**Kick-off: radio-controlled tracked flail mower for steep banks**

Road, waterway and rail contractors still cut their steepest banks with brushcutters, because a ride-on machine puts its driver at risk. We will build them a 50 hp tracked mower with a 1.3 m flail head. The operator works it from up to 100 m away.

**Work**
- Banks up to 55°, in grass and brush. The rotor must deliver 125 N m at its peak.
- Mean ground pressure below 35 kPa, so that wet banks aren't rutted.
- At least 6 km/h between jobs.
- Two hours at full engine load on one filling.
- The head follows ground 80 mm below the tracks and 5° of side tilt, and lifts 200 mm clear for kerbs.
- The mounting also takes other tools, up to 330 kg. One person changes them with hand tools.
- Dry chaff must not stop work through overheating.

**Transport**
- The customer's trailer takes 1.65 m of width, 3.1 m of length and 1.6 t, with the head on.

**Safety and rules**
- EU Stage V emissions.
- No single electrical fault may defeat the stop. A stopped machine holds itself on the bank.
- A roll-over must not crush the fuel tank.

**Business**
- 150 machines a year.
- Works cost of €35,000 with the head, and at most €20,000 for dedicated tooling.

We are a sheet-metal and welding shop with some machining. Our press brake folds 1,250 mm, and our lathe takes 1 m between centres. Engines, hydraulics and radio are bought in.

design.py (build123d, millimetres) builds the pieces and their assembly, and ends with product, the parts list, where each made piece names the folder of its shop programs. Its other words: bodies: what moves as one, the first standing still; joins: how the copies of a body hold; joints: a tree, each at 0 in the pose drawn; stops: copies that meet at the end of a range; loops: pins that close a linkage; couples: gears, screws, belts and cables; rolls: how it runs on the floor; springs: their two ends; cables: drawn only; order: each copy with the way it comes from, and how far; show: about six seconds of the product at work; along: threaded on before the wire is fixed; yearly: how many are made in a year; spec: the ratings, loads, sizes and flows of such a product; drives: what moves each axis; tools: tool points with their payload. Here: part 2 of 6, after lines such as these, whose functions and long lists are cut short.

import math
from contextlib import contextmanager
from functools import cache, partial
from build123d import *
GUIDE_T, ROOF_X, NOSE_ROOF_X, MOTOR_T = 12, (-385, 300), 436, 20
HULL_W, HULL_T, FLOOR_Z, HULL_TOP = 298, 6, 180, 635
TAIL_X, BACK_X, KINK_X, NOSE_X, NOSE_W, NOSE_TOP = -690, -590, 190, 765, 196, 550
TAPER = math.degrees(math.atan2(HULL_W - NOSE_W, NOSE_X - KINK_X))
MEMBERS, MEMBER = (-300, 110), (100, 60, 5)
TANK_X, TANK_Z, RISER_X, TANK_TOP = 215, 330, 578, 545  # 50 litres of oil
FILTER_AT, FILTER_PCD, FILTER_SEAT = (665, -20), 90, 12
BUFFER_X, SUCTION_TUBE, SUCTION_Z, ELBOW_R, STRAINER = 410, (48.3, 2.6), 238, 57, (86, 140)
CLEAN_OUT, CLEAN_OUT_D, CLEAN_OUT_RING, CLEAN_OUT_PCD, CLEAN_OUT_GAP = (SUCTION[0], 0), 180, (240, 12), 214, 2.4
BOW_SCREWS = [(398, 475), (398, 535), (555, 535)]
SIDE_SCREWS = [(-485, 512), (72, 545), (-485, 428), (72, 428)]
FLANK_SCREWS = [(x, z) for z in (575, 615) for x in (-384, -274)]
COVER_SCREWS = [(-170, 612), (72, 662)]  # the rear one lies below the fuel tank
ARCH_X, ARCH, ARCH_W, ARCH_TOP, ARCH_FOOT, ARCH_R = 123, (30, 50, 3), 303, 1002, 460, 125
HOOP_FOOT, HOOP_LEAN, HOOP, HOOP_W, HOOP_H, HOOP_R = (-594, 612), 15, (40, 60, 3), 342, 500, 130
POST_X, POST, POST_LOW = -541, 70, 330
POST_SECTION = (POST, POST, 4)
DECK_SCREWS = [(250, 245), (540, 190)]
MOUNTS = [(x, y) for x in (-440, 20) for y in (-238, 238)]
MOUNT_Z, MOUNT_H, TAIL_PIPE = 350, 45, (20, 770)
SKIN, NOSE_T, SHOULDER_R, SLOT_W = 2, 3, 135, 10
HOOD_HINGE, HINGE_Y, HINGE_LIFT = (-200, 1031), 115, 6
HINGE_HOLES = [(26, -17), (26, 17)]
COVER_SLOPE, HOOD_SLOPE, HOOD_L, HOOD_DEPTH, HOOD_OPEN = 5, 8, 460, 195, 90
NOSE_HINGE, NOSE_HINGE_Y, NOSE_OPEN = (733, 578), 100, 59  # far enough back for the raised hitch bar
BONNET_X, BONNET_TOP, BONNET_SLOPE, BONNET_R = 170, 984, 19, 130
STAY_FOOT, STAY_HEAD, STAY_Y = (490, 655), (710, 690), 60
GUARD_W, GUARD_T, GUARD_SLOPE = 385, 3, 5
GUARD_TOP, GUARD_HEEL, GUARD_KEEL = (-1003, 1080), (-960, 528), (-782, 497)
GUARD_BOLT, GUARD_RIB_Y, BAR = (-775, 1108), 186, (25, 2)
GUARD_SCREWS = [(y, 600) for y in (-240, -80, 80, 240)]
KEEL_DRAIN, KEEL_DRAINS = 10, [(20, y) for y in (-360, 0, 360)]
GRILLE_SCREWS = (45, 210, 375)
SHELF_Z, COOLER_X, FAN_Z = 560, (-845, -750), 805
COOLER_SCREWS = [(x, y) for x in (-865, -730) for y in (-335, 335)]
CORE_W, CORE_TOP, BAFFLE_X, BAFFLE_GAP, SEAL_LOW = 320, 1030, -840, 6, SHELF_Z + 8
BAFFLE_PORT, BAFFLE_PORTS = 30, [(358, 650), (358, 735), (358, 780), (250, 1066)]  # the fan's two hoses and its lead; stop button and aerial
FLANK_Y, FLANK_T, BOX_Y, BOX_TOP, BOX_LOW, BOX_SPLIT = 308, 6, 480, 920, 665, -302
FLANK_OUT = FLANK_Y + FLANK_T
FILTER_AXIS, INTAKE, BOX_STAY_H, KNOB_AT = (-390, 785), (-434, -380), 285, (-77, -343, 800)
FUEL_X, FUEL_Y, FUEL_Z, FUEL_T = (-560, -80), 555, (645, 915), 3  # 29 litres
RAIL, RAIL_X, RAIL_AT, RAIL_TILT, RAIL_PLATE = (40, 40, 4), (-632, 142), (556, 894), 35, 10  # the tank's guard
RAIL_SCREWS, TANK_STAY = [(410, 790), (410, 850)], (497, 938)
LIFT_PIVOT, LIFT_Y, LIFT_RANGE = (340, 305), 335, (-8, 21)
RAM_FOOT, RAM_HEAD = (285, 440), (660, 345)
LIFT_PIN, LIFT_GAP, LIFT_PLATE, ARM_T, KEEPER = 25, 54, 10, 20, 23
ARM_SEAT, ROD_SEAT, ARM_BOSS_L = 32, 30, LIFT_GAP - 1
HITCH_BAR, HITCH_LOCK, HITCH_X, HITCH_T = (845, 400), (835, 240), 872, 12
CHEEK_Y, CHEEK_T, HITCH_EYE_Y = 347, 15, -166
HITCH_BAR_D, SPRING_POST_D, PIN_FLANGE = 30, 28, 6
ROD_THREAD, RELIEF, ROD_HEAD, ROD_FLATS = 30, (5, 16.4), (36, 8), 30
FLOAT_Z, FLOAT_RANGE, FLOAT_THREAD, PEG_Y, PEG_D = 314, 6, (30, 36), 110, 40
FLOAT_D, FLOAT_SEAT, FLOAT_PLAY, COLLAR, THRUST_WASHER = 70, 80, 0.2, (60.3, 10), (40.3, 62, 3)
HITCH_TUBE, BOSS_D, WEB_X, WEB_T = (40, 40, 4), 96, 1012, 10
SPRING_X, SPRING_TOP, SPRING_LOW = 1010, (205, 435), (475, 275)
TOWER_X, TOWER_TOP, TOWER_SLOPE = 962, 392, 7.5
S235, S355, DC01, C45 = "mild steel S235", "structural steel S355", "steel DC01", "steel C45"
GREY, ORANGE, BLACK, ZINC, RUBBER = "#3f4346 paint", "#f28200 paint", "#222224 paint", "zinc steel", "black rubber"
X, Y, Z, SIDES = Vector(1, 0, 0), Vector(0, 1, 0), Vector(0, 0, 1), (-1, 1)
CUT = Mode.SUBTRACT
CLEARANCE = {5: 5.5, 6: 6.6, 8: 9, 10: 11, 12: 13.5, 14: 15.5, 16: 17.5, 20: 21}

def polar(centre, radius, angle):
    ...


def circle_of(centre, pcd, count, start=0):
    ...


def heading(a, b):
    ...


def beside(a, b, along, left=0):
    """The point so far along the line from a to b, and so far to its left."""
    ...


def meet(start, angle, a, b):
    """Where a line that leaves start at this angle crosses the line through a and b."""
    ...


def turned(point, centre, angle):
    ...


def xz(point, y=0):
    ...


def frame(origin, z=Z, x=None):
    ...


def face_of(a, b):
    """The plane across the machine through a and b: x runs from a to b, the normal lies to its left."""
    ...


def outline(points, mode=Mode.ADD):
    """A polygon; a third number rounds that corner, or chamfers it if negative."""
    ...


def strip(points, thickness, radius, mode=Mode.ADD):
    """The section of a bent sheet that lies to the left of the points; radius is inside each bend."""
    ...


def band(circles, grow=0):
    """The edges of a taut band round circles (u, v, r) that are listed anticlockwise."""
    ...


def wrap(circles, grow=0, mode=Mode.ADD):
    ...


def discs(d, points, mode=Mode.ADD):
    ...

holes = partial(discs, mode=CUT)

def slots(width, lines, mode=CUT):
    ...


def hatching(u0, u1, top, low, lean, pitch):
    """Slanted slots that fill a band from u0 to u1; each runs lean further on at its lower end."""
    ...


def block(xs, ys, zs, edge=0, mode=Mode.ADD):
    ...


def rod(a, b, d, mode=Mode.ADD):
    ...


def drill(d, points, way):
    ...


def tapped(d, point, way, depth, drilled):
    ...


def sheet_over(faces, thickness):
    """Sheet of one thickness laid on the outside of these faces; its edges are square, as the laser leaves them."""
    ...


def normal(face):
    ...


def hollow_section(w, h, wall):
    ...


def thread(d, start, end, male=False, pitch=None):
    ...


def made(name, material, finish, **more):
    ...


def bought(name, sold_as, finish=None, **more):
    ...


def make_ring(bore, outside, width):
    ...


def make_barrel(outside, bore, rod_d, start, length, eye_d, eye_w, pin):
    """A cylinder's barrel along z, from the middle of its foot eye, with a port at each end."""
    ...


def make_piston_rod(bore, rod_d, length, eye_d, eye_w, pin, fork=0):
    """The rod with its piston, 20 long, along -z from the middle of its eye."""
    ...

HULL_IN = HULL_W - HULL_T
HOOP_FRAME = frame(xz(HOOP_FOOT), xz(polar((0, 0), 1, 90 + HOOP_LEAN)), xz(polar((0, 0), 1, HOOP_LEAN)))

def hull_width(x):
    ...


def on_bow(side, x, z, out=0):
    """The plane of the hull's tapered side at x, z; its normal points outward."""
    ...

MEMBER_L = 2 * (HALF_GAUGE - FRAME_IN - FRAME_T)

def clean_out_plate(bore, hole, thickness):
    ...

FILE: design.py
@made("Clean-out ring", S355, GREY)
def make_clean_out_ring():  # welded all round under the floor, which closes its tapped holes
    return clean_out_plate(CLEAN_OUT_D + 10, 8, CLEAN_OUT_RING[1])


@made("Clean-out gasket", "rubber NBR", RUBBER)
def make_clean_out_gasket():  # squeezed by a fifth
    return clean_out_plate(CLEAN_OUT_D + 10, CLEARANCE[8], 3)


@made("Clean-out cover", S355, GREY)
def make_clean_out_cover():  # through it the welded tank is cleaned and the strainer changed; its plug drains the sludge
    return clean_out_plate(10, CLEARANCE[8], 8)


@made("Tank baffle", S355, "steel")
def make_tank_baffle():  # stills the oil, and props the tank's top under the pumps' buffer
    low = FLOOR_Z + HULL_T
    with BuildPart() as part:
        with BuildSketch(Plane.YZ.offset(BUFFER_X)):
            outline([(-120, low), (120, low), (120, TANK_Z), (-120, TANK_Z)])
            holes(50, [(y, low + 50) for y in (-70, 70)])
        extrude(amount=2, both=True)
    return part.part


@made("Buffer seat", S355, GREY)
def make_buffer_seat():
    return make_ring(12, 76, FILTER_SEAT)


@made("Filter seat", S355, GREY)
def make_filter_seat():  # welded all round, so that the tank's top closes the tapped holes
    with BuildPart() as part:
        with BuildSketch():
            Circle(57)
            Circle(31, mode=CUT)
            holes(6, circle_of((0, 0), FILTER_PCD, 4, 45))
        extrude(amount=FILTER_SEAT)
    return part.part


NIPPLES = {"Drain": (14, 10, 20), "Pump drain": (20, 19, 25), "Suction": (44, 50, 40)}  # hole, hose bore and length; gear and charge pumps draw their 71 l/min at 1.0 m/s


def make_nipple(hole, hose, length):
    bore, spigot, collar = 0.38 * hose, hole / 2 - 0.1, hole / 2 + 4
    with BuildPart() as part:
        with BuildSketch(Plane.XZ):
            outline([(bore, -3), (spigot, -3), (spigot, 0), (collar, 0), (collar, 4), (hose / 2, 4), (hose / 2, length, -0.5), (bore, length)])
        revolve(axis=Axis.Z)
    return part.part


for use, sizes in NIPPLES.items():
    bought(f"{use} nipple", f"steel weld-in hose nipple, {sizes[1]} mm", "steel", material=S235)(partial(make_nipple, *sizes))
bought("Plug seal", "bonded seal M10, 10.7x16x1.5", ZINC)(partial(make_ring, 10.7, 16, 1.5))


def arch_of(section, half, high, radius):
    """A hoop of tube in the y-z plane; half and high are its outside sizes."""
    y, z = half - section[0] / 2, high - section[0] / 2
    with BuildPart() as part:
        with BuildLine(Plane.YZ) as path:
            FilletPolyline((-y, 0), (-y, z), (y, z), (y, 0), radius=radius)
        with BuildSketch(Plane((0, -y, 0))):
            hollow_section(section[1], section[0], section[2])
        sweep(path=path.line)
    return part.part


@made("Middle arch", S235, GREY)
def make_middle_arch():
    return arch_of(ARCH, ARCH_W, ARCH_TOP - ARCH_FOOT, ARCH_R)


@made("Roll hoop", S235, GREY)
def make_roll_hoop():
    with BuildPart() as part:
        add(arch_of(HOOP, HOOP_W, HOOP_H, HOOP_R))
        drill(6, [(0, -HOOP_W, BOX_STAY_H)], Y * HOOP[2])
    return part.part


HOOP_SCREWS, FOOT_Y = [(-56, 0), (56, 0)], HULL_W + POST / 2


def hoop_plate(width, thickness, hole):
    with BuildPart() as part:
        with BuildSketch():
            RectangleRounded(150, width, 6)
            holes(hole, HOOP_SCREWS)
        extrude(amount=-thickness)
    return part.part


@made("Hoop foot", S355, GREY)
def make_hoop_foot():
    return hoop_plate(POST - 4, 10, CLEARANCE[12])


@made("Hoop seat", S355, GREY)
def make_hoop_seat():
    return hoop_plate(POST, 15, 12)


POST_L = HOOP_FOOT[1] - 25 / math.cos(math.radians(HOOP_LEAN)) + (POST_X - HOOP_FOOT[0]) * math.tan(math.radians(HOOP_LEAN)) - POST_LOW
OUTRIGGER, OUTRIGGER_L = (60, 40, 4), MEMBER_L / 2 - MOTOR_T - HULL_W - POST


@made("Post", S355, GREY)
def make_post():
    with BuildPart() as part:
        with BuildSketch():
            hollow_section(*POST_SECTION)
        extrude(amount=POST_L + 20)
        split(bisect_by=frame((0, 0, POST_L), HOOP_FRAME.z_dir), keep=Keep.BOTTOM)
    return part.part


@made("Outrigger", S355, GREY)
def make_outrigger():
    with BuildPart() as part:
        with BuildSketch():
            hollow_section(*OUTRIGGER)
        extrude(amount=OUTRIGGER_L)
    return part.part


@made("Motor gusset", S355, GREY)
def make_motor_gusset():  # over the motor, from its plate to the hull: it takes the belt's overhung pull
    plate = MEMBER_L / 2 - MOTOR_T
    with BuildPart() as part:
        with BuildSketch():
            outline([(BACK_X + 2, HULL_W), (-395, HULL_W), (-458, plate), (-658, plate)])
            holes(12, [(POST_X, FOOT_Y)])  # drains the post
        extrude(amount=4, both=True)
    return part.part


@made("Engine bracket", S355, GREY)
def make_engine_bracket():
    reach = HULL_IN - MOUNTS[1][1]
    with BuildPart() as part:
        with BuildSketch(Plane.YZ):
            strip([(reach, -70), (reach, 0), (-42, 0)], 8, 18)
        extrude(amount=45, both=True)
        drill(CLEARANCE[12], [(0, 0, 0)], Z * -8)
    return part.part


@made("Deck ledge", S355, GREY)
def make_deck_ledge():
    with BuildPart() as part:
        with BuildSketch():
            outline([(225, 222, 8), (565, 165, 8), (565, hull_width(565) - HULL_T), (225, hull_width(225) - HULL_T)])
            holes(8, DECK_SCREWS)
        extrude(amount=4, both=True)
    return part.part


@made("Side cover", S235, GREY)
def make_side_cover():
    with BuildPart() as part:
        with BuildSketch(Plane.XZ):
            outline([(-502, 410, 6), (90, 410, 6), (90, 564, 6), (-502, 534, 6)])
            holes(CLEARANCE[6], SIDE_SCREWS)
        extrude(amount=1.5, both=True)
    return part.part


@made("Bow cover", S235, GREY)
def make_bow_cover():  # u runs forward along the bow from the first screw, v up
    on_cover = lambda x, z: ((x - BOW_SCREWS[0][0]) / math.cos(math.radians(TAPER)), z)
    with BuildPart() as part:
        with BuildSketch(Plane.XZ):
            outline([(*on_cover(x, z), 5) for x, z in ((384, 458), (645, 452), (645, 549), (384, 549))])
            holes(CLEARANCE[6], [on_cover(*p) for p in BOW_SCREWS])
        extrude(amount=1.5, both=True)
    return part.part


# ---------------------------------------------------------------- orange hoods
def slope_frame(slope):
    """At the engine hood's hinge, on the inside of a top that falls forward by slope."""
    up = xz(polar((0, 0), 1, 90 - slope))
    return frame(xz(HOOD_HINGE) - up * (HINGE_LIFT + SKIN), up, xz(polar((0, 0), 1, -slope)))


def vent(start, end):
    """The punch for a slot in a rolled skin; each end is a point and the skin's normal there."""
    (a, up_a), (b, up_b) = start, end
    way, reach = (b - a).normalized(), (b - a).length / 2
    plane = frame((a + b) / 2, way.cross((up_a + up_b).cross(way)), way).offset(-6)
    return Solid.extrude(plane * Face(Wire(band([(-reach, 0, SLOT_W / 2), (reach, 0, SLOT_W / 2)]))), plane.z_dir * 26)


def canopy(slope, side_view, vents):
    """A rolled cover over the engine. A vent is its side and its two ends, each (along, round from the middle)."""
    top, flat, arc = slope_frame(slope), HULL_W - SHOULDER_R, SHOULDER_R * math.pi / 2

    def spot(along, around, side):
        angle = min(max(around - flat, 0), arc) / SHOULDER_R
        y, z = min(around, flat) + SHOULDER_R * math.sin(angle), SHOULDER_R * (math.cos(angle) - 1) - max(around - flat - arc, 0)
        return top.from_local_coords((along, side * y, z)), top.z_dir * math.cos(angle) + Y * side * math.sin(angle)

    with BuildPart() as room:
        with BuildSketch(frame(top.origin, top.x_dir, Y)):
            outline([(-HULL_W, -600), (HULL_W, -600), (HULL_W, 0, SHOULDER_R), (-HULL_W, 0, SHOULDER_R)])
        extrude(amount=600, both=True)
        with BuildSketch(Plane.XZ):
            outline(side_view)
        extrude(amount=400, both=True, mode=Mode.INTERSECT)
    skin = Shell([f for f in room.faces() if abs(normal(f).dot(top.x_dir)) < 0.001 and normal(f).Z > -0.1])
    return skin.cut(*[vent(spot(*start, side), spot(*end, side)) for side, start, end in vents]).faces()


def hinge_screws(slope, way):
    return [slope_frame(slope).from_local_coords((way * u, s * HINGE_Y + v, SKIN)) for s in SIDES for u, v in HINGE_HOLES]


BEACON_AT = slope_frame(COVER_SLOPE).from_local_coords((120, 105, SKIN))


@made("Middle cover", DC01, ORANGE)
def make_middle_cover():
    tab_x, tab_z = COVER_SCREWS[0]
    vents = [((50 + 21 * k, s0), (50 + 21 * k + lean, s1)) for k in range(11) for s0, s1, lean in ((28, 78, 0), (102, 140, 0), (184, 244, 3)) if k or s0 != 102]
    vents += hatching(46, 276, 284, 358, 24, 24) + hatching(190, 298, 410, 495, 55, 28) + hatching(200, 290, 520, 570, 34, 28)
    vents = [(s, a, b) for s in SIDES for a, b in vents if s < 0 or a[1] < 400 and math.dist(a, (120, 105)) > 40]
    with BuildPart() as part:
        sheet_over(canopy(COVER_SLOPE, [(HOOD_HINGE[0] + 3, tab_z - 16, 8), (tab_x + 24, tab_z - 16, 8), (tab_x + 24, HULL_TOP + 3), (ARCH_X - 27, HULL_TOP + 3, 14), (ARCH_X - 27, 1100), (HOOD_HINGE[0] + 3, 1100)], vents), SKIN)
        drill(CLEARANCE[6], [xz(p, -400) for p in COVER_SCREWS], Y * 800)
        drill(CLEARANCE[6], hinge_screws(COVER_SLOPE, 1) + [BEACON_AT], slope_frame(COVER_SLOPE).z_dir * -3)
        with BuildSketch(Plane.XZ.offset(-HULL_W)):
            slots(80, [(TAIL_PIPE, (TAIL_PIPE[0], HULL_TOP - 40))], Mode.ADD)  # drops over the tail pipe
        extrude(amount=-SKIN, mode=CUT)
    return part.part


@made("Engine hood", DC01, ORANGE)
def make_engine_hood():
    top = slope_frame(HOOD_SLOPE)
    corner = lambda along, down: tuple(top.from_local_coords((along, 0, down)))[::2]
    front = HOOD_HINGE[0] - 4
    vents = [((-50 - 24 * k, s0), (-50 - 24 * k - lean, s1)) for k in range(13) for s0, s1, lean in ((28, 78, 0), (102, 140, 0), (178, 222, 4)) if k or s0 != 102]
    vents += [((-30 - 25 * k, 244), (-44 - 25 * k, min(300, 372 - 9 * k))) for k in range(13)]
    vents += [((-24 - 25 * k, 322), (-12 - 26 * k, end)) for k, end in enumerate((412, 404, 394, 384, 366, 358, 350, 342))]
    with BuildPart() as part:
        sheet_over(canopy(HOOD_SLOPE, [(front, HOOD_HINGE[1] - HOOD_DEPTH, 4), (front, 1200), corner(-HOOD_L - 4, 30), (*corner(-HOOD_L + 62, -HOOD_DEPTH + 6), 6)], [(s, *v) for s in SIDES for v in vents]), SKIN)
        drill(CLEARANCE[6], hinge_screws(HOOD_SLOPE, -1), top.z_dir * -3)
    return part.part


@made("Hinge strip", S355, ORANGE)
def make_hinge_strip():  # under the sheet, it takes the hinges' stops out to the shoulders
    with BuildPart() as part:
        with BuildSketch():
            RectangleRounded(36, 320, 4)
            holes(CLEARANCE[6], [(0, s * HINGE_Y + v) for s in SIDES for u, v in HINGE_HOLES])
        extrude(amount=-6)
    return part.part


TORQUE_HINGE, HINGE_STOP = "stainless torque hinge 80x60, 8 N m, with an end stop", HOOD_OPEN + HOOD_SLOPE - COVER_SLOPE


def hinge_leaf(way):
    block((way * 6.5, way * 40), (-30, 30), (-HINGE_LIFT, 3 - HINGE_LIFT))
    drill(CLEARANCE[6], [(way * u, v, 0) for u, v in HINGE_HOLES], Z * -HINGE_LIFT)


@bought("Hinge fixed leaf", TORQUE_HINGE, "stainless steel", grams=110)
def make_hinge_fixed_leaf():
    with BuildPart() as part:
        hinge_leaf(1)
        for s in SIDES:
            rod((0, s * 15.1, 0), (0, s * 30, 0), 11)
            block((0, 7), (s * 15.1, s * 30), (-HINGE_LIFT, 3 - HINGE_LIFT))
        rod((0, -30, 0), (0, 30, 0), 6)
    return part.part


@bought("Hinge moving leaf", TORQUE_HINGE, "stainless steel", grams=90)
def make_hinge_moving_leaf():
    with BuildPart() as part:
        hinge_leaf(-1)
        rod((0, -15, 0), (0, 15, 0), 11)
        block((-7, -1), (-15, 15), (-HINGE_LIFT, 3 - HINGE_LIFT))
        add(Rot(0, 90 - HINGE_STOP, 0) * Solid.make_box(3, 30, 6, Plane((0, -15, 4))))
        drill(6.05, [(0, -30, 0)], Y * 60)
    return part.part


BONNET_LOW = [(BONNET_X, HULL_TOP + 14), (700, NOSE_TOP + 12), (746, NOSE_TOP + 12)]
BONNET_NOSE = [BONNET_LOW[2], (736, 715), (675, 817)]
KEEPER_AT = (202, 700)
BONNET_FRAME = face_of((BONNET_X, BONNET_TOP), polar((BONNET_X, BONNET_TOP), 100, -BONNET_SLOPE))
SPARES, SPARES_AT, SPARES_SCREWS = (70, 80, 40), 80, [(0, -25), (0, 25)]


def on_shoulder(side, x, angle):
    """A point on the front hood's shoulder, so many degrees round from its top, and the normal there."""
    flank, up = on_bow(side, x, 0, -2 - SKIN - BONNET_R), BONNET_FRAME.z_dir
    centre = flank.origin + Z * ((BONNET_FRAME.origin - flank.origin).dot(up) - BONNET_R) / up.Z
    way = up.rotate(Axis((0, 0, 0), up.cross(flank.z_dir)), angle)
    return centre + way * BONNET_R, way


@cache
def bonnet_room():
    """The room inside the front hood, shut."""
    with BuildPart() as room:
        with BuildSketch():
            half = [tuple(on_bow(1, x, 0, -2 - SKIN).origin)[:2] for x in (90, 830)]
            outline([(x, -y) for x, y in half] + half[::-1])
        extrude(amount=1100)
        split(bisect_by=BONNET_FRAME, keep=Keep.BOTTOM)
        fillet([e for e in room.edges() if e.center().Z > 700 and 300 < e.center().X < 600], BONNET_R)
        with BuildSketch(Plane.XZ):
            outline([*BONNET_LOW, (*BONNET_NOSE[1], 70), BONNET_NOSE[2], (BONNET_X + 28, 1040)])
        extrude(amount=400, both=True, mode=Mode.INTERSECT)
    return room.part


@made("Front hood", DC01, ORANGE)
@cache
def make_front_hood():
    skin = Shell([f for f in bonnet_room().faces() if 0.1 < normal(f).X < 0.5 and normal(f).Z > -0.01])
    vents = [vent(on_shoulder(s, 358 + 21 * k, 18), on_shoulder(s, 360 + 21 * k, 43)) for s in SIDES for k in range(12)]
    with BuildPart() as part:
        sheet_over(skin.cut(*vents).faces(), SKIN)
        drill(CLEARANCE[6], [BONNET_FRAME.from_local_coords((SPARES_AT + u, v)) for u, v in SPARES_SCREWS], BONNET_FRAME.z_dir * SKIN)
        for s in SIDES:
            with BuildSketch(frame(on_bow(s, 703, 600).origin, on_bow(s, 703, 600).z_dir, Z)):
                slots(8, [((30 * k - 18, s * -8), (30 * k + 2, s * 18)) for k in range(3)], Mode.ADD)
            extrude(amount=-10, mode=CUT)
            drill(CLEARANCE[6], [on_bow(s, KEEPER_AT[0], KEEPER_AT[1] + dz).origin for dz in (0, 22)], on_bow(s, 0, 0).z_dir * -10)
    return part.part


@made("Hood nose", S355, ORANGE)
def make_hood_nose():
    with BuildPart() as part:
        sheet_over([f for f in bonnet_room().faces() if normal(f).X > 0.7], NOSE_T)
        with BuildSketch(face_of(*BONNET_NOSE[:2])):
            slots(SLOT_W, [((50, y), (110, y)) for y in (-150, -128, -66, -22, 0, 22, 128, 150)], Mode.ADD)
            with Locations(*[(0, s * NOSE_HINGE_Y) for s in SIDES]):
                Rectangle(44, 11)
        extrude(amount=4, both=True, mode=CUT)
    return part.part


@bought("Spares box", "lidded aluminium box 80x70x40, for spare fuses and keys", "aluminium", grams=180, threads=[thread(6, (*p, 0), (*p, -12)) for p in SPARES_SCREWS])
def make_spares_box():
    with BuildPart() as part:
        block((-SPARES[0] / 2, SPARES[0] / 2), (-SPARES[1] / 2, SPARES[1] / 2), (-SPARES[2], 0), 2)
        drill(6, [(*p, 0) for p in SPARES_SCREWS], Z * -12)
    return part.part


def edge_trim(edges):
    """A rubber bead, pushed over the front hood's edge."""
    path = Wire.combine(edges)[0]
    with BuildPart() as part:
        with BuildSketch(frame(path @ 0, path % 0)):
            Circle(8)
        sweep(path=path)
        add(make_front_hood(), mode=CUT)
    return part.part


@bought("Rear edge trim", "push-on rubber edge trim with butyl adhesive, 16 mm bead, cut to length", RUBBER, material="rubber EPDM")
def make_rear_edge_trim():
    back = bonnet_room().faces().sort_by(Axis.X)[0]
    return edge_trim([e.trim(*((0.03, 1) if (e @ 0).Z < 700 else (0, 0.97))) if e.bounding_box().min.Z < 700 else e for e in back.edges() if e.center().Z > 700])


TRIM_L = 500


@bought("Sill trim", "push-on rubber edge trim with butyl adhesive and sealing lip, cut to length", RUBBER, material="rubber EPDM")
def make_sill_trim():  # along z; the hood's edge sits in the groove
    with BuildPart() as part:
        with BuildSketch():
            outline([(-6, -11, 4), (6, -11, 4), (6, 9, 3), (1, 9), (1, 0), (-1, 0), (-1, 9), (-6, 9, 3)])
        extrude(amount=TRIM_L / 2, both=True)
    return part.part


def nose_lug(centre, hole, low, high):
    """A lug on the inside of the hood's nose, between two heights."""
    with BuildPart() as part:
        with BuildSketch(Plane.XZ):
            wrap([(*centre, 11), (*beside(*BONNET_NOSE[:2], low), 0), (*beside(*BONNET_NOSE[:2], high), 0)])
            holes(hole, [centre])
        extrude(amount=3, both=True)
    return part.part


@made("Nose hinge lug", S235, ORANGE)
def make_nose_hinge_lug():
    return nose_lug(NOSE_HINGE, 10.3, 6, 50)


@made("Stay lug", S235, ORANGE)
def make_stay_lug():
    return nose_lug(STAY_HEAD, 8, 95, 130)


@made("Bow lug", S355, GREY)
def make_bow_lug():  # its toe stops the open hood
    toe = [turned(beside(*BONNET_NOSE[:2], along, -NOSE_T), NOSE_HINGE, -NOSE_OPEN) for along in (34, 10)]
    with BuildPart() as part:
        with BuildSketch(Plane.XZ):
            wrap([(*NOSE_HINGE, 11), (678, TANK_TOP + 4, 0), (718, TANK_TOP + 4, 0)])
            outline([(710, TANK_TOP + 4), (743, TANK_TOP + 4), (750, NOSE_TOP + 4), *toe, (723, 570)])
            holes(10, [NOSE_HINGE])
        extrude(amount=4, both=True)
    return part.part


STAY_OPEN = turned(STAY_HEAD, NOSE_HINGE, -NOSE_OPEN)
STAY_L, STAY_SHUT = math.dist(STAY_FOOT, STAY_OPEN), math.dist(STAY_FOOT, STAY_HEAD)
GAS_SPRING = "gas spring 10/22, 300 N, with eyes"


@bought("Stay tube", GAS_SPRING, BLACK, grams=200)
def make_stay_tube():
    return make_barrel(22, (19, 8, STAY_L - STAY_SHUT + 32), 10, 16, STAY_L - STAY_SHUT + 50, 18, 10, 8)


@bought("Stay rod", GAS_SPRING, "blackened steel", grams=130)
def make_stay_rod():
    return make_piston_rod(19, 10, STAY_SHUT - 28, 18, 10, 8)


@bought("Hood latch", "rubber draw latch with T handle, 160 mm", RUBBER, material="rubber EPDM")
def make_hood_latch():  # x up, z out of the hull; it hangs loose while the hood is open
    # Swung up, its 94 mm strap stretches by 22 % to the keeper. It is drawn as one piece, without its pivot
    with BuildPart() as part:
        block((-12, 42), (-14, 14), (0, 6))
        block((-24, -12), (-14, 14), (0, 24))
        block((-111, -20), (-7, 7), (10, 23), 3)
        rod((-112, -22, 17), (-112, 22, 17), 11)
        drill(CLEARANCE[6], [(0, 0, 0), (30, 0, 0)], Z * 6)
    return part.part


@bought("Latch keeper", "keeper for a rubber draw latch", ZINC)
def make_latch_keeper():
    with BuildPart() as part:
        block((-30, 32), (-13, 13), (0, 3))
        for s in SIDES:
            block((-30, -22), (s * 8, s * 13), (3, 20))
            block((-22, -10), (s * 8, s * 13), (15, 20))
        drill(CLEARANCE[6], [(0, 0, 0), (22, 0, 0)], Z * 3)
    return part.part


# ---------------------------------------------------------------- hoop fittings and cooler guard
PAD_Y, BUFFER_H = 141, 15
PAD_FRAME = slope_frame(HOOD_SLOPE).offset(-BUFFER_H)
BUFFER_U, REST_W, REST_T, REST_L, REST_H = -HOOD_L + 18, 64, 4, 78, 34


def hoop_point(u, high):
    return tuple(HOOP_FRAME.from_local_coords((u, 0, high)))[::2]


def rest_line():
    """Up the front of a hood rest, and back along the upper face of its top."""
    rest, lean = HOOP_FRAME.to_local_coords(PAD_FRAME.origin), math.tan(math.radians(HOOP_LEAN + HOOD_SLOPE))
    out = HOOP[1] / 2 + REST_T * math.sin(math.atan(lean))
    root = hoop_point(out, rest.Z + (rest.X - out) * lean)
    corner = polar(root, REST_L, -HOOD_SLOPE)
    return [polar(corner, REST_H, -90 - HOOD_SLOPE), corner, root]


@made("Rest cheek", S235, GREY)
def make_rest_cheek():  # two close each hood rest as a box
    toe, corner, root = rest_line()
    hoop = [hoop_point(HOOP[1] / 2, high) for high in (0, 1)]
    with BuildPart() as part:
        with BuildSketch(Plane.XZ):
            outline([toe, (*corner, 2 * REST_T), meet(root, -HOOD_SLOPE, *hoop), meet(toe, -HOOD_SLOPE, *hoop)])
        extrude(amount=1.5, both=True)
    return part.part


@made("Hood rest", S235, GREY)
def make_hood_rest():
    with BuildPart() as part:
        with BuildSketch(Plane.XZ):
            strip(rest_line(), REST_T, REST_T)
        extrude(amount=REST_W / 2, both=True)
        drill(CLEARANCE[6], [PAD_FRAME.from_local_coords((BUFFER_U, 0, 1))], PAD_FRAME.z_dir * -6)
    return part.part


@bought("Hood magnet", "rubber-capped pot magnet 25x15 with M6 stud, 45 N on 2 mm sheet", RUBBER, grams=50, threads=[thread(6, (0, 0, 0), (0, 0, -13), True)])
def make_hood_magnet():  # the shut hood rests on the two, and is held down
    with BuildPart() as part:
        rod((0, 0, 0), (0, 0, BUFFER_H), 25)
        rod((0, 0, -13), (0, 0, 0), 6)
    return part.part


@made("Hoop lug", S355, GREY)
def make_hoop_lug():
    with BuildPart() as part:
        with BuildSketch(Plane.XZ):
            wrap([(*GUARD_BOLT, 16), (*BAR_AT, 15), (*hoop_point(-HOOP[1] / 2, HOOP_H - 34), 0), (*hoop_point(-HOOP[1] / 2, HOOP_H - 6), 0)])
            holes(CLEARANCE[12], [GUARD_BOLT])
        extrude(amount=4, both=True)
    return part.part


GUARD_IN = GUARD_W - GUARD_T
GUARD_BROW = polar(GUARD_TOP, 248, GUARD_SLOPE)
GUARD_TOE, BAR_AT, HOOP_BAR_L = (-664, 566), beside(GUARD_TOP, GUARD_BROW, 228, -21), 2 * (GUARD_RIB_Y - 11)
GUARD_ROOF, GRILLE_FRAME = face_of(GUARD_TOP, GUARD_BROW), face_of(GUARD_HEEL, GUARD_TOP)
GRILLE_POINTS = [beside(GUARD_HEEL, GUARD_TOP, along, -24) for along in GRILLE_SCREWS]


@made("Guard side", S235, GREY)
def make_guard_side():
    with BuildPart() as part:
        with BuildSketch(Plane.XZ):
            outline([GUARD_HEEL, GUARD_KEEL, (*GUARD_TOE, 5), (-666, 790, 40), (*GUARD_BROW, 5), GUARD_TOP])
            for u0, u1, top, low in ((-945, -785, 1032, 925), (-935, -748, 898, 828), (-928, -730, 803, 724), (-922, -722, 698, 620), (-850, -722, 598, 548)):
                slots(8, hatching(u0, u1, top, low, (top - low) * 0.62, 27))
            slots(6, [((x, 1076), (x + 6, 1064)) for x in (-866, -843)])
            holes(CLEARANCE[8], GRILLE_POINTS)
        extrude(amount=GUARD_T / 2, both=True)
    return part.part


@made("Guard floor", S235, GREY)
def make_guard_floor():  # its edges stand out below the sides as a lip
    knee = beside(GUARD_KEEL, GUARD_TOE, (TAIL_X - GUARD_T - GUARD_KEEL[0]) / math.cos(math.radians(heading(GUARD_KEEL, GUARD_TOE))))
    with BuildPart() as part:
        with BuildSketch(Plane.XZ):
            strip([(knee[0], HULL_TOP - 10), knee, GUARD_KEEL, GUARD_HEEL], GUARD_T, 3)
        extrude(amount=GUARD_W + 14, both=True)
        for s in SIDES:
            with BuildSketch(face_of(GUARD_KEEL, GUARD_TOE)):
                with Locations((math.dist(GUARD_KEEL, knee) - 10, s * (HULL_W - 10))):
                    Rectangle(200, 200, align=(Align.MIN, Align.MIN if s > 0 else Align.MAX))
            extrude(amount=120, both=True, mode=CUT)
        drill(CLEARANCE[10], [(TAIL_X, y, z) for y, z in GUARD_SCREWS], X * -GUARD_T)
        with BuildSketch(face_of(GUARD_KEEL, GUARD_HEEL)):
            discs(KEEL_DRAIN, KEEL_DRAINS)  # water leaves beside the keel
        extrude(amount=GUARD_T, mode=CUT)
    return part.part


STOP_AT, AERIAL_AT = (GUARD_ROOF.from_local_coords((*p, GUARD_T)) for p in ((45, 270), (120, 100)))


@made("Guard roof", S235, GREY)
def make_guard_roof():
    with BuildPart() as part:
        with BuildSketch(GUARD_ROOF):
            Rectangle(200, 2 * GUARD_W, align=(Align.MIN, Align.CENTER))
        extrude(amount=GUARD_T)
        drill(22.5, [STOP_AT], GUARD_ROOF.z_dir * -GUARD_T)
        drill(16.5, [AERIAL_AT], GUARD_ROOF.z_dir * -GUARD_T)
    return part.part


def bar(length):
    return make_ring(BAR[0] - 2 * BAR[1], BAR[0], length)


@made("Guard bar", S235, GREY)
def make_guard_bar():  # from each side's brow to the rib
    return bar(GUARD_IN - GUARD_RIB_Y - 3)


@made("Hoop bar", S235, GREY)
def make_hoop_bar():  # in line with them, between the hoop's lugs
    return bar(HOOP_BAR_L)


@made("Guard rib", S235, GREY)
def make_guard_rib():
    roof = partial(beside, GUARD_TOP, GUARD_BROW)
    with BuildPart() as part:
        with BuildSketch(Plane.XZ):
            outline([roof(4, GUARD_T), roof(203, GUARD_T), (*roof(210, -37), 14), (*roof(244, -37), 14), (*roof(246, 28), 12), (*roof(20, 32), 10)])
            holes(CLEARANCE[12], [GUARD_BOLT])
        extrude(amount=3, both=True)
    return part.part


@made("Cooler shelf", S235, GREY)
def make_cooler_shelf():
    with BuildPart() as part:
        with BuildSketch(Plane.XY.offset(SHELF_Z)):
            outline([(-885, -GUARD_IN), (-712, -GUARD_IN), (-712, GUARD_IN), (-885, GUARD_IN)])
            holes(8, COOLER_SCREWS)
            slots(70, [((-798, -250), (-798, 250))])
        extrude(amount=-8)
    return part.part


@made("Cooler baffle", DC01, GREY)
def make_cooler_baffle():  # walls the guard off round the core, so that the fan's air can't come back
    roof = meet((BAFFLE_X, 0), 90, GUARD_TOP, GUARD_BROW)[1]
    rim, foot = CORE_W + BAFFLE_GAP, CORE_W + 34  # the cooler's feet slide through
    half = [(rim, CORE_TOP + BAFFLE_GAP), (rim, SEAL_LOW), (foot, SEAL_LOW), (foot, SHELF_Z), (GUARD_IN, SHELF_Z), (GUARD_IN, roof)]
    with BuildPart() as part:
        with BuildSketch(Plane.YZ.offset(BAFFLE_X)):
            outline(half + [(-y, z) for y, z in half[::-1]])
            holes(BAFFLE_PORT, BAFFLE_PORTS)
        extrude(amount=SKIN)
    return part.part


@made("Shelf baffle", DC01, GREY)
def make_shelf_baffle():  # the same wall under the shelf
    low = meet((BAFFLE_X, 0), 90, GUARD_KEEL, GUARD_HEEL)[1]
    with BuildPart() as part:
        with BuildSketch(Plane.YZ.offset(BAFFLE_X)):
            outline([(-GUARD_IN, low, -10), (GUARD_IN, low, -10), (GUARD_IN, SHELF_Z - 8), (-GUARD_IN, SHELF_Z - 8)])  # water drains past its corners
        extrude(amount=SKIN)
    return part.part

def make_edge_seal(length):  # along z, with its bulb on y = 0, as the core presses it
    with BuildPart() as part:
        with BuildSketch():
            outline([(-3, 0, 2), (SKIN + 3, 0, 2), (SKIN + 3, BAFFLE_GAP + 8), (SKIN, BAFFLE_GAP + 8), (SKIN, BAFFLE_GAP), (0, BAFFLE_GAP), (0, BAFFLE_GAP + 8), (-3, BAFFLE_GAP + 8)])
        extrude(amount=length / 2, both=True)
    return part.part


for edge, length in (("side", CORE_TOP - SEAL_LOW), ("top", 2 * (CORE_W + BAFFLE_GAP))):
    bought(f"Core {edge} seal", "push-on rubber edge seal with butyl adhesive and 8 mm bulb, cut to length", RUBBER, material="rubber EPDM")(partial(make_edge_seal, length))


@made("Rear grille", S235, GREY)
def make_rear_grille():
    high = math.dist(GUARD_HEEL, GUARD_TOP)
    with BuildPart() as part:
        with BuildSketch(frame(GRILLE_FRAME.from_local_coords((8, 0, 0)), GRILLE_FRAME.x_dir, Y)):
            strip([(GUARD_IN, -44), (GUARD_IN, 0), (-GUARD_IN, 0), (-GUARD_IN, -44)], GUARD_T, 3)
        extrude(amount=high - 16)
        with BuildSketch(GRILLE_FRAME):
            slots(8, [((45 + 120 * row, y - 20), (145 + 120 * row, y + 20)) for row in range(4) for y in range(-312, 313, 26)], Mode.ADD)
        extrude(amount=-GUARD_T, mode=CUT)
        drill(CLEARANCE[8], [xz(p, -GUARD_W) for p in GRILLE_POINTS], Y * 2 * GUARD_W)
    return part.part


@made("Grille strap", S235, ZINC)
def make_grille_strap():
    with BuildPart() as part:
        with BuildSketch():
            slots(18, [((-17, 0), (14, 0))], Mode.ADD)
            holes(CLEARANCE[8], [(0, 0)])
        extrude(amount=4)
    return part.part


# ---------------------------------------------------------------- air cleaner box and fuel tank
BOX_HINGE = Vector(BOX_SPLIT, -BOX_Y - SKIN - HINGE_LIFT, 785)
FILTER_SCREWS = [(x, FILTER_AXIS[1] + dz) for x in (-480, -340) for dz in (-30, 30)]


@cache
def box_room(door):
    """The room inside the air cleaner's box, or inside its door."""
    with BuildPart() as room:
        with BuildSketch(Plane.YZ):
            outline([(-FLANK_OUT, BOX_LOW), (-FLANK_OUT, BOX_TOP), (-420, BOX_TOP, 3), (-BOX_Y, 865, 3), (-BOX_Y, 703, 3), (-440, BOX_LOW, 3)])
        extrude(amount=700, both=True)
        with BuildSketch(Plane.XY.offset(600)):
            if door:
                outline([(BOX_SPLIT + 2, -490), (-183, -490), (-77, -372, 3), (-77, -300), (BOX_SPLIT + 2, -300)])
            else:
                outline([(BOX_SPLIT - 2, -490), (BOX_SPLIT - 2, -300), (-680, -300), (-680, -405), (-461, -490)])
        extrude(amount=400, mode=Mode.INTERSECT)
        if door:
            split(bisect_by=frame((-130, -360, BOX_TOP), (0.62, -0.36, 0.70)), keep=Keep.BOTTOM)
        else:
            split(bisect_by=frame(HOOP_FRAME.from_local_coords((HOOP[1] / 2 + 6, 0, 0)), HOOP_FRAME.x_dir), keep=Keep.TOP)
    return room.part


def box_wrap(door):
    sheet_over([f for f in box_room(door).faces() if abs(normal(f).X) < 0.01 and normal(f).Y < 0.5], SKIN)
    drill(CLEARANCE[6], [BOX_HINGE + (u if door else -u, 0, v) for u, v in HINGE_HOLES], Y * 10)


@made("Air box", DC01, BLACK)
def make_air_box():
    with BuildPart() as part:
        box_wrap(False)
        drill(70, [(*INTAKE, BOX_TOP - 1)], Z * 4)
        drill(CLEARANCE[6], [(HAT[0][0] + 12, y, BOX_TOP - 1) for y in HAT_SCREWS], Z * 4)
        with BuildSketch(frame((INTAKE[0], -420, BOX_TOP), (0, -55, 60), X)):  # the scallop under the rain cap
            Circle(68)
            split(bisect_by=Plane.XZ.offset(15))
        extrude(amount=4, both=True, mode=CUT)
    return part.part


@made("Air box facet", DC01, BLACK)
def make_air_box_facet():
    with BuildPart() as part:
        sheet_over([f for f in box_room(False).faces() if -0.6 < normal(f).X < -0.1], SKIN)
    return part.part


@made("Air box end", DC01, BLACK)
def make_air_box_end():
    with BuildPart() as part:
        sheet_over([f for f in box_room(False).faces() if normal(f).X < -0.9], SKIN)
    return part.part


@made("Air door", DC01, BLACK)
def make_air_door():
    with BuildPart() as part:
        box_wrap(True)
        with BuildSketch(Plane.XY.offset(BOX_TOP - 1)):
            outline([(BOX_SPLIT, -300), (BOX_SPLIT, -385), (-205, -385, 10), (-172, -350, 10), (-172, -300)])
        extrude(amount=4, mode=CUT)
    return part.part


@made("Air door end", DC01, BLACK)
def make_air_door_end():
    with BuildPart() as part:
        sheet_over([f for f in box_room(True).faces() if normal(f).X > 0.1 and abs(normal(f).Z) < 0.01], SKIN)
        drill(CLEARANCE[6], [KNOB_AT], X * SKIN)
    return part.part


@bought("Door knob", "mushroom knob 25 mm with M6 stud", "black plastic", grams=15, threads=[thread(6, (0, 0, 0), (0, 0, -12), True)])
def make_door_knob():
    with BuildPart() as part:
        with BuildSketch(Plane.XZ):
            outline([(0, -12), (3, -12), (3, 0), (7, 0), (7, 10), (12.5, 14), (12.5, 21, 4), (0, 21)])
        revolve(axis=Axis.Z)
    return part.part


@made("Air door facet", DC01, BLACK)
def make_air_door_facet():
    with BuildPart() as part:
        sheet_over([f for f in box_room(True).faces() if normal(f).X > 0.1 and normal(f).Z > 0.1], SKIN)
    return part.part


HAT = [(-586, BOX_TOP + SKIN), (-558, BOX_TOP + SKIN), (-478, 1000), (-378, 1000), (-314, BOX_TOP + SKIN)]
HAT_SCREWS, HAT_LEG, HAT_TAB = (-355, -400), face_of(*HAT[3:]), (74, 5)


@made("Intake hat", DC01, BLACK)
def make_intake_hat():
    with BuildPart() as part:
        with BuildSketch(Plane.XZ.offset(335)):
            strip(HAT, SKIN, 3)
        extrude(amount=100)
        drill(CLEARANCE[6], [(HAT[0][0] + 12, y, HAT[0][1]) for y in HAT_SCREWS], Z * SKIN)
        drill(CLEARANCE[6], [HAT_LEG.from_local_coords((HAT_TAB[0], y)) for y in HAT_SCREWS], HAT_LEG.z_dir * SKIN)
    return part.part


@made("Hat tab", S235, BLACK)
def make_hat_tab():
    foot = math.dist(*HAT[3:]) + HAT_TAB[1] / math.tan(math.radians(heading(*HAT[3:])))
    with BuildPart() as part:
        with BuildSketch(HAT_LEG):
            outline([(HAT_TAB[0] - 12, -412, 4), (foot, -412), (foot, -343), (HAT_TAB[0] - 12, -343, 4)])
            holes(6, [(HAT_TAB[0], y) for y in HAT_SCREWS])
        extrude(amount=-HAT_TAB[1])
    return part.part


@made("Box stay", S235, BLACK)
def make_box_stay():  # from the box's end to the roll hoop
    root = HOOP[1] / 2 + 6 - SKIN
    with BuildPart() as part:
        with BuildSketch():
            wrap([(0, 0, 13), (root, -22, 0), (root, 22, 0)])
            holes(CLEARANCE[6], [(0, 0)])
        extrude(amount=3)
    return part.part


@made("Hat peak", DC01, BLACK)
def make_hat_peak():
    with BuildPart() as part:
        with BuildSketch(frame((0, -435, HAT[2][1]), (0, -0.8, 0.6), X)):
            outline([(HAT[2][0], 0), (HAT[2][0] - 20, -28, 3), (HAT[3][0] + 16, -28, 3), (HAT[3][0], 0)])
        extrude(amount=SKIN)
    return part.part


@made("Air box back", S355, BLACK)
def make_air_box_back():
    with BuildPart() as part:
        with BuildSketch(Plane.XZ.offset(FLANK_Y)):
            outline([(-410, 560, 8), (-250, 560, 8), (-250, 640), (BOX_SPLIT - 2, BOX_LOW), (BOX_SPLIT - 2, BOX_TOP), (-622, BOX_TOP), (-560, BOX_LOW - SKIN), (-410, 640)])
            holes(CLEARANCE[10], FLANK_SCREWS)
            holes(CLEARANCE[8], FILTER_SCREWS)
            holes(64, [(-410, FILTER_AXIS[1])])
        extrude(amount=FLANK_T)
    return part.part


@made("Flank pad", S355, GREY)
def make_flank_pad():
    with BuildPart() as part:
        with BuildSketch(Plane.XZ):
            outline([(-405, 560, 6), (-255, 560, 6), (-255, 632, 6), (-405, 632, 6)])
            holes(10, FLANK_SCREWS)
        extrude(amount=(FLANK_Y - HULL_W) / 2, both=True)
    return part.part


FUEL_SECTION = [(FLANK_OUT, FUEL_Z[0]), (FUEL_Y - 30, FUEL_Z[0]), (FUEL_Y, FUEL_Z[0] + 30), (FUEL_Y, FUEL_Z[1] - 85), (FUEL_Y - 60, FUEL_Z[1]), (FLANK_OUT, FUEL_Z[1])]
FILLER_AT, PICK_UP, PICK_UP_L, STRAINER_AT = Vector(-470, 390, FUEL_Z[1] + FUEL_T), (sum(FUEL_X) / 2, 770), 125, Vector(-480, 420, FUEL_Z[0])


@made("Fuel tank shell", S235, BLACK)
def make_fuel_tank_shell():
    with BuildPart() as part:
        with BuildSketch(Plane.YZ.offset(FUEL_X[0])):
            strip(FUEL_SECTION[::-1], FUEL_T, 3)
        extrude(amount=FUEL_X[1] - FUEL_X[0])
        drill(50, [FILLER_AT], Z * -FUEL_T)
    return part.part


@made("Fuel tank end", S235, BLACK)
def make_fuel_tank_end():
    with BuildPart() as part:
        with BuildSketch(Plane.YZ):
            outline([FUEL_SECTION[0], *[(*p, 3) for p in FUEL_SECTION[1:-1]], FUEL_SECTION[-1]])
        extrude(amount=FUEL_T / 2, both=True)
    return part.part


@made("Fuel tank back", S355, BLACK)
def make_fuel_tank_back():
    low = FUEL_Z[0] - 6
    with BuildPart() as part:
        with BuildSketch(Plane.XZ.offset(-FLANK_Y)):
            outline([(-410, 560, 8), (-250, 560, 8), (-200, low), (FUEL_X[1], low), (FUEL_X[1], FUEL_Z[1] + 6), (FUEL_X[0], FUEL_Z[1] + 6), (FUEL_X[0], low + 3), (-460, low)])
            holes(CLEARANCE[10], FLANK_SCREWS)
            holes(62, [PICK_UP])
        extrude(amount=-FLANK_T)
    return part.part


# In a roll to the left the machine comes to lie on its track and on a rail outside the tank, whose end plates lead the load into hoop and arch.
# Two stays tie the tank's top to that rail, so that its tab carries only the weight.
@made("Tank rail", S355, GREY)
def make_tank_rail():
    with BuildPart() as part:
        with BuildSketch():
            hollow_section(*RAIL)
        extrude(amount=RAIL_X[1] - RAIL_X[0])
    return part.part


@made("Rail plate", S355, GREY)
def make_rail_plate():
    with BuildPart() as part:
        with BuildSketch(Plane.YZ):
            wrap([(*RAIL_SCREWS[0], 18), (*RAIL_AT, 31), (*RAIL_SCREWS[1], 18)])
            holes(CLEARANCE[12], RAIL_SCREWS)
        extrude(amount=RAIL_PLATE)
    return part.part


def rail_ear(root):
    with BuildPart() as part:
        with BuildSketch(Plane.YZ):
            wrap([(root, 750, 0), (*RAIL_SCREWS[0], 18), (*RAIL_SCREWS[1], 18), (root, 855, 0)])
            holes(CLEARANCE[12], RAIL_SCREWS)
        extrude(amount=-RAIL_PLATE)
    return part.part


@made("Hoop ear", S355, GREY)
def make_hoop_ear():
    return rail_ear(HOOP_W)


@made("Arch ear", S355, GREY)
def make_arch_ear():
    return rail_ear(ARCH_W)


@made("Rail lug", S355, GREY)
def make_rail_lug():
    face = [polar(polar(RAIL_AT, RAIL[0] / 2, RAIL_TILT + 90), s * 12, RAIL_TILT) for s in SIDES]
    with BuildPart() as part:
        with BuildSketch(Plane.YZ):
            wrap([(*face[0], 0), (*face[1], 0), (*TANK_STAY, 14)])
            holes(CLEARANCE[10] + 1, [TANK_STAY])
        extrude(amount=6)
    return part.part


@made("Tank ear", S355, BLACK)
def make_tank_ear():  # over each end plate
    top = FUEL_Z[1] + FUEL_T
    with BuildPart() as part:
        with BuildSketch(Plane.YZ):
            wrap([(TANK_STAY[0] - 80, top, 0), (TANK_STAY[0] - 5, top, 0), (*TANK_STAY, 14)])
            holes(10, [TANK_STAY])
        extrude(amount=-RAIL_PLATE)
    return part.part


# ---------------------------------------------------------------- lift and hitch
LIFT_OUT = LIFT_GAP / 2 + LIFT_PLATE
KEEPER_SCREWS = [polar(p, KEEPER, 235) for p in (LIFT_PIVOT, RAM_FOOT)]


@made("Lift plate", S355, GREY)
def make_lift_plate():
    x0, x1, top = MEMBERS[1] - MEMBER[0] / 2 - 0.25, MEMBERS[1] + MEMBER[0] / 2 + 0.25, FLOOR_Z + HULL_T + MEMBER[1]
    with BuildPart() as part:
        with BuildSketch(Plane.XZ):
            wrap([(40, 200, 10), (200, 200, 10), (*LIFT_PIVOT, 40), (*RAM_FOOT, 38), (40, 270, 10)])
            outline([(x0, 150), (x1, 150), (x1, top, 9), (x0, top, 9)], CUT)
            holes(LIFT_PIN, [LIFT_PIVOT, RAM_FOOT])
            holes(8, KEEPER_SCREWS)
        extrude(amount=LIFT_PLATE / 2, both=True)
    return part.part


@made("Lift arm", S355, GREY)
def make_lift_arm(stock=0):
    with BuildPart() as part:
        with BuildSketch(Plane.XZ):
            outline([(290, 255, 49), (600, 250, 200), (790, 200, 20), (HITCH_X - 2, 200, 8), (HITCH_X - 2, 428, 24), (822, 428, 24), (800, 362, 40), (735, 325, 30), (690, 375, 26), (634, 375, 26), (606, 318, 30), (480, 322, 100), (352, 355, 60), (290, 355, 49)])
            holes(56.3, [LIFT_PIVOT])
            holes(ROD_SEAT - 2 * stock, [RAM_HEAD])
            holes(HITCH_BAR_D + 0.3, [HITCH_BAR])
            holes(16, [HITCH_LOCK])
        extrude(amount=ARM_T / 2, both=True)
    return part.part


@made("Arm boss", S355, GREY)
def make_arm_boss(stock=0):  # the two are bored in line once the frame is welded
    half, bore = ARM_BOSS_L / 2, ARM_SEAT / 2 - stock
    with BuildPart() as part:
        with BuildSketch(Plane.XZ):
            outline([(bore, -half, -1 - stock), (28, -half, -1), (28, half, -1), (bore, half, -1 - stock)])
        revolve(axis=Axis.Z)
    return part.part


bought("Arm bush", "self-lubricating bronze bush 25x32x50", "bronze", material="phosphor bronze")(partial(make_ring, LIFT_PIN + 0.06, ARM_SEAT + 0.04, 50))  # pressed in, its bore closes by 0.03 and leaves 0.07 on the pin
bought("Rod bush", "graphite-plugged bronze bush 25x30x20, 100 MPa", "bronze", material="phosphor bronze")(partial(make_ring, LIFT_PIN + 0.06, ROD_SEAT + 0.04, ARM_T))
LIFT_TUBE, LIFT_TUBE_L, HITCH_BAR_L = (60, 60, 5), 2 * LIFT_Y - ARM_T, 2 * (CHEEK_Y + CHEEK_T + 5)


@made("Lift tube", S355, GREY)
def make_lift_tube():
    with BuildPart() as part:
        with BuildSketch():
            hollow_section(*LIFT_TUBE)
        extrude(amount=LIFT_TUBE_L / 2, both=True)
    return part.part


@made("Hitch bar", S355, GREY)
def make_hitch_bar():
    with BuildPart() as part:
        Cylinder(HITCH_BAR_D / 2, HITCH_BAR_L)
    return part.part


@made("Lift pin", "alloy steel 42CrMo4", ZINC)
def make_lift_pin():
    r = LIFT_PIN / 2 - 0.02
    with BuildPart() as part:
        with BuildSketch(Plane.XZ):
            outline([(0, -2 * LIFT_OUT), (r, -2 * LIFT_OUT, -1.5), (r, 0), (32, 0), (32, PIN_FLANGE, -1), (0, PIN_FLANGE)])
        revolve(axis=Axis.Z)
        drill(CLEARANCE[8], [(KEEPER, 0, 0)], Z * PIN_FLANGE)
    return part.part


FORK_W = 50


@made("Rod pin", "alloy steel 42CrMo4", ZINC)
def make_rod_pin():
    r, grip = LIFT_PIN / 2 - 0.02, FORK_W + 0.5
    neck, tip = -grip - RELIEF[0], -grip - RELIEF[0] - ROD_THREAD
    with BuildPart() as part:
        with BuildSketch(Plane.XZ):
            outline([(0, tip), (10, tip, -1.8), (10, neck), (RELIEF[1] / 2, neck), (RELIEF[1] / 2, -grip), (r, -grip, -0.5), (r, 0), (ROD_HEAD[0] / 2, 0), (ROD_HEAD[0] / 2, ROD_HEAD[1], -1), (0, ROD_HEAD[1])])
        revolve(axis=Axis.Z)
        for s in SIDES:  # for a spanner
            block((s * ROD_FLATS / 2, s * ROD_HEAD[0]), (-20, 20), (0, ROD_HEAD[1]), mode=CUT)
    return part.part


def ram_length(foot, head, pivot, angle):
    return math.dist(foot, turned(head, pivot, angle))


LIFT_L = math.dist(RAM_FOOT, RAM_HEAD)
LIFT_SHORT, LIFT_LONG = (ram_length(RAM_FOOT, RAM_HEAD, LIFT_PIVOT, a) for a in LIFT_RANGE[::-1])
LIFT_RAM = "double-acting lift cylinder 45/22x65, 200 bar"


@bought("Lift barrel", LIFT_RAM, GREY, grams=2900)
def make_lift_barrel():
    return make_barrel(55, (45, 22, 44 + LIFT_LONG - LIFT_SHORT), 22, 78, 152, 48, LIFT_GAP - 1, LIFT_PIN)


@bought("Lift rod", LIFT_RAM, "blackened steel", grams=1800)
def make_lift_rod():
    return make_piston_rod(45, 22, LIFT_SHORT - 101, 48, FORK_W, LIFT_PIN, ARM_T + 1)


@made("Hitch plate", S355, ZINC)
def make_hitch_plate():
    with BuildPart() as part:
        with BuildSketch(Plane.YZ.offset(HITCH_X)):
            half = [(CHEEK_Y, 215), (CHEEK_Y, 400), (270, 400, 20), (245, 462, 15), (165, 462, 15), (140, 425, 20)]
            outline(half + [(-p[0], *p[1:]) for p in half[::-1]])
            holes(BOSS_D + 0.3, [(0, FLOAT_Z)])
            holes(PEG_D + 0.3, [(s * PEG_Y, FLOAT_Z) for s in SIDES])
            holes(SPRING_POST_D + 0.3, [(-SPRING_TOP[0], SPRING_TOP[1])])
            slots(60, [((s * 195, FLOAT_Z), (s * 280, FLOAT_Z)) for s in SIDES])
        extrude(amount=HITCH_T)
    return part.part


@made("Hitch tube", S355, ZINC)
def make_hitch_tube():  # two of them take the head's overhang from the boss to the cheeks, in torsion
    with BuildPart() as part:
        with BuildSketch():
            hollow_section(*HITCH_TUBE)
        extrude(amount=CHEEK_Y, both=True)
    return part.part


@made("Hitch cheek", S355, ZINC)
def make_hitch_cheek():  # hooks over the lift's bar, and is locked below
    x, z = HITCH_BAR
    with BuildPart() as part:
        with BuildSketch(Plane.XZ):
            outline([(808, 212, 8), (928, 212, 16), (928, 405, 20), (890, 412, 10), (x + 30, z + 40, 30), (x - 38, z + 40, 38), (x - 38, z - 18, 6), (x - 15.25, z - 18, -4), (x - 15.25, z + 15, 15), (x + 15.25, z + 15, 15), (x + 15.25, 345), (868, 335), (868, 268, 8), (808, 268, 8)])
            holes(CLEARANCE[16], [HITCH_LOCK])
            slots(16, [((902, 285), (902, 380))])
        extrude(amount=CHEEK_T / 2, both=True)
    return part.part


@made("Cheek ear", S355, ZINC)
def make_cheek_ear():
    with BuildPart() as part:
        with BuildSketch():
            outline([(850, 0), (918, 0), (918, 36, 17), (850, 36, 17)])
            slots(14, [((872, 17), (896, 17))])
        extrude(amount=5, both=True)
    return part.part


@made("Hitch eye", S355, ZINC)
def make_hitch_eye():  # to lift the head by
    back, foot = HITCH_X + HITCH_T, FLOAT_Z + BOSS_D / 2 + 0.15 + HITCH_TUBE[1]
    with BuildPart() as part:
        with BuildSketch(Plane.XZ):
            outline([(back, foot), (back + 34, foot), (back + 34, 520, 15), (back, 520, 15)])
            holes(14, [(back + 17, 502)])
        extrude(amount=4, both=True)
    return part.part


bought("Lock washer", "shim washer DIN 988 17x30x2", ZINC)(partial(make_ring, 17, 30, CHEEK_Y - LIFT_Y - ARM_T / 2))
THRUST_X = TOWER_X - 12 - FLOAT_PLAY
BOSS_L, COLLAR_L = THRUST_X - 5 - HITCH_X, THRUST_X - THRUST_WASHER[2] - HITCH_X - HITCH_T


@made("Float boss", S355, ZINC)
def make_float_boss(stock=0):  # bored once the hitch is welded
    bore = FLOAT_SEAT / 2 - stock
    with BuildPart() as part:
        with BuildSketch(Plane.XZ):
            outline([(bore, 0, -1 - stock), (BOSS_D / 2, 0, -1), (BOSS_D / 2, BOSS_L, -1), (bore, BOSS_L, -1 - stock)])
        revolve(axis=Axis.Z)
    return part.part


@bought("Float bush", "self-lubricating flanged bronze bush 70x80x75", "bronze", material="phosphor bronze")
def make_float_bush():  # pressed in, its bore closes by 0.04 and leaves 0.08 on the pin
    bore, seat = FLOAT_D / 2 + 0.03, FLOAT_SEAT / 2 + 0.025
    with BuildPart() as part:
        with BuildSketch(Plane.XZ):
            outline([(bore, -70), (seat, -70), (seat, 0), (45, 0), (45, 5), (bore, 5)])
        revolve(axis=Axis.Z)
    return part.part


@made("Float pin", S355, GREY)
def make_float_pin():  # a stump at the head's corner, 6.5 kN m, would bend it by 195 MPa without the thrust washers
    r, length = FLOAT_D / 2 - 0.03, WEB_X + WEB_T + 4 - HITCH_X + FLOAT_PLAY
    with BuildPart() as part:
        with BuildSketch(Plane.XZ):
            outline([(0, 0), (r, 0, -1.5), (r, length, -1), (0, length)])
        revolve(axis=Axis.Z)
        tapped(16, (0, 0, 0), Z, *FLOAT_THREAD)
    return part.part


@made("Float washer", S355, ZINC)
def make_float_washer():
    return make_ring(CLEARANCE[16], 88, 10)


PEG_L, POST_REACH = TOWER_X + 4 - HITCH_X, SPRING_X + 16 - HITCH_X


@made("Float peg", S355, ZINC)
def make_float_peg():
    with BuildPart() as part:
        Cylinder(PEG_D / 2, PEG_L, align=(Align.CENTER, Align.CENTER, Align.MIN))
    return part.part


@made("Thrust collar", S355, ZINC)
def make_thrust_collar():  # round each peg; the tower's back bears on it when the head is pushed at a corner
    return make_ring(COLLAR[0] - 2 * COLLAR[1], COLLAR[0], COLLAR_L)


bought("Thrust washer", "self-lubricating bronze thrust washer 40x62x3", "bronze", material="phosphor bronze")(partial(make_ring, *THRUST_WASHER))


@made("Spring post", S355, ZINC)
def make_spring_post():
    with BuildPart() as part:
        Cylinder(SPRING_POST_D / 2, POST_REACH, align=(Align.CENTER, Align.CENTER, Align.MIN))
        drill(10, [(-SPRING_POST_D / 2, 0, SPRING_X - HITCH_X)], X * SPRING_POST_D)
    return part.part


EYE_REACH, EYE_T, SPRING_WIRE, SPRING_D, SPRING_COILS = 80, 8, 6, 42, 20
SPRING_L = math.dist(SPRING_TOP, SPRING_LOW) - EYE_REACH
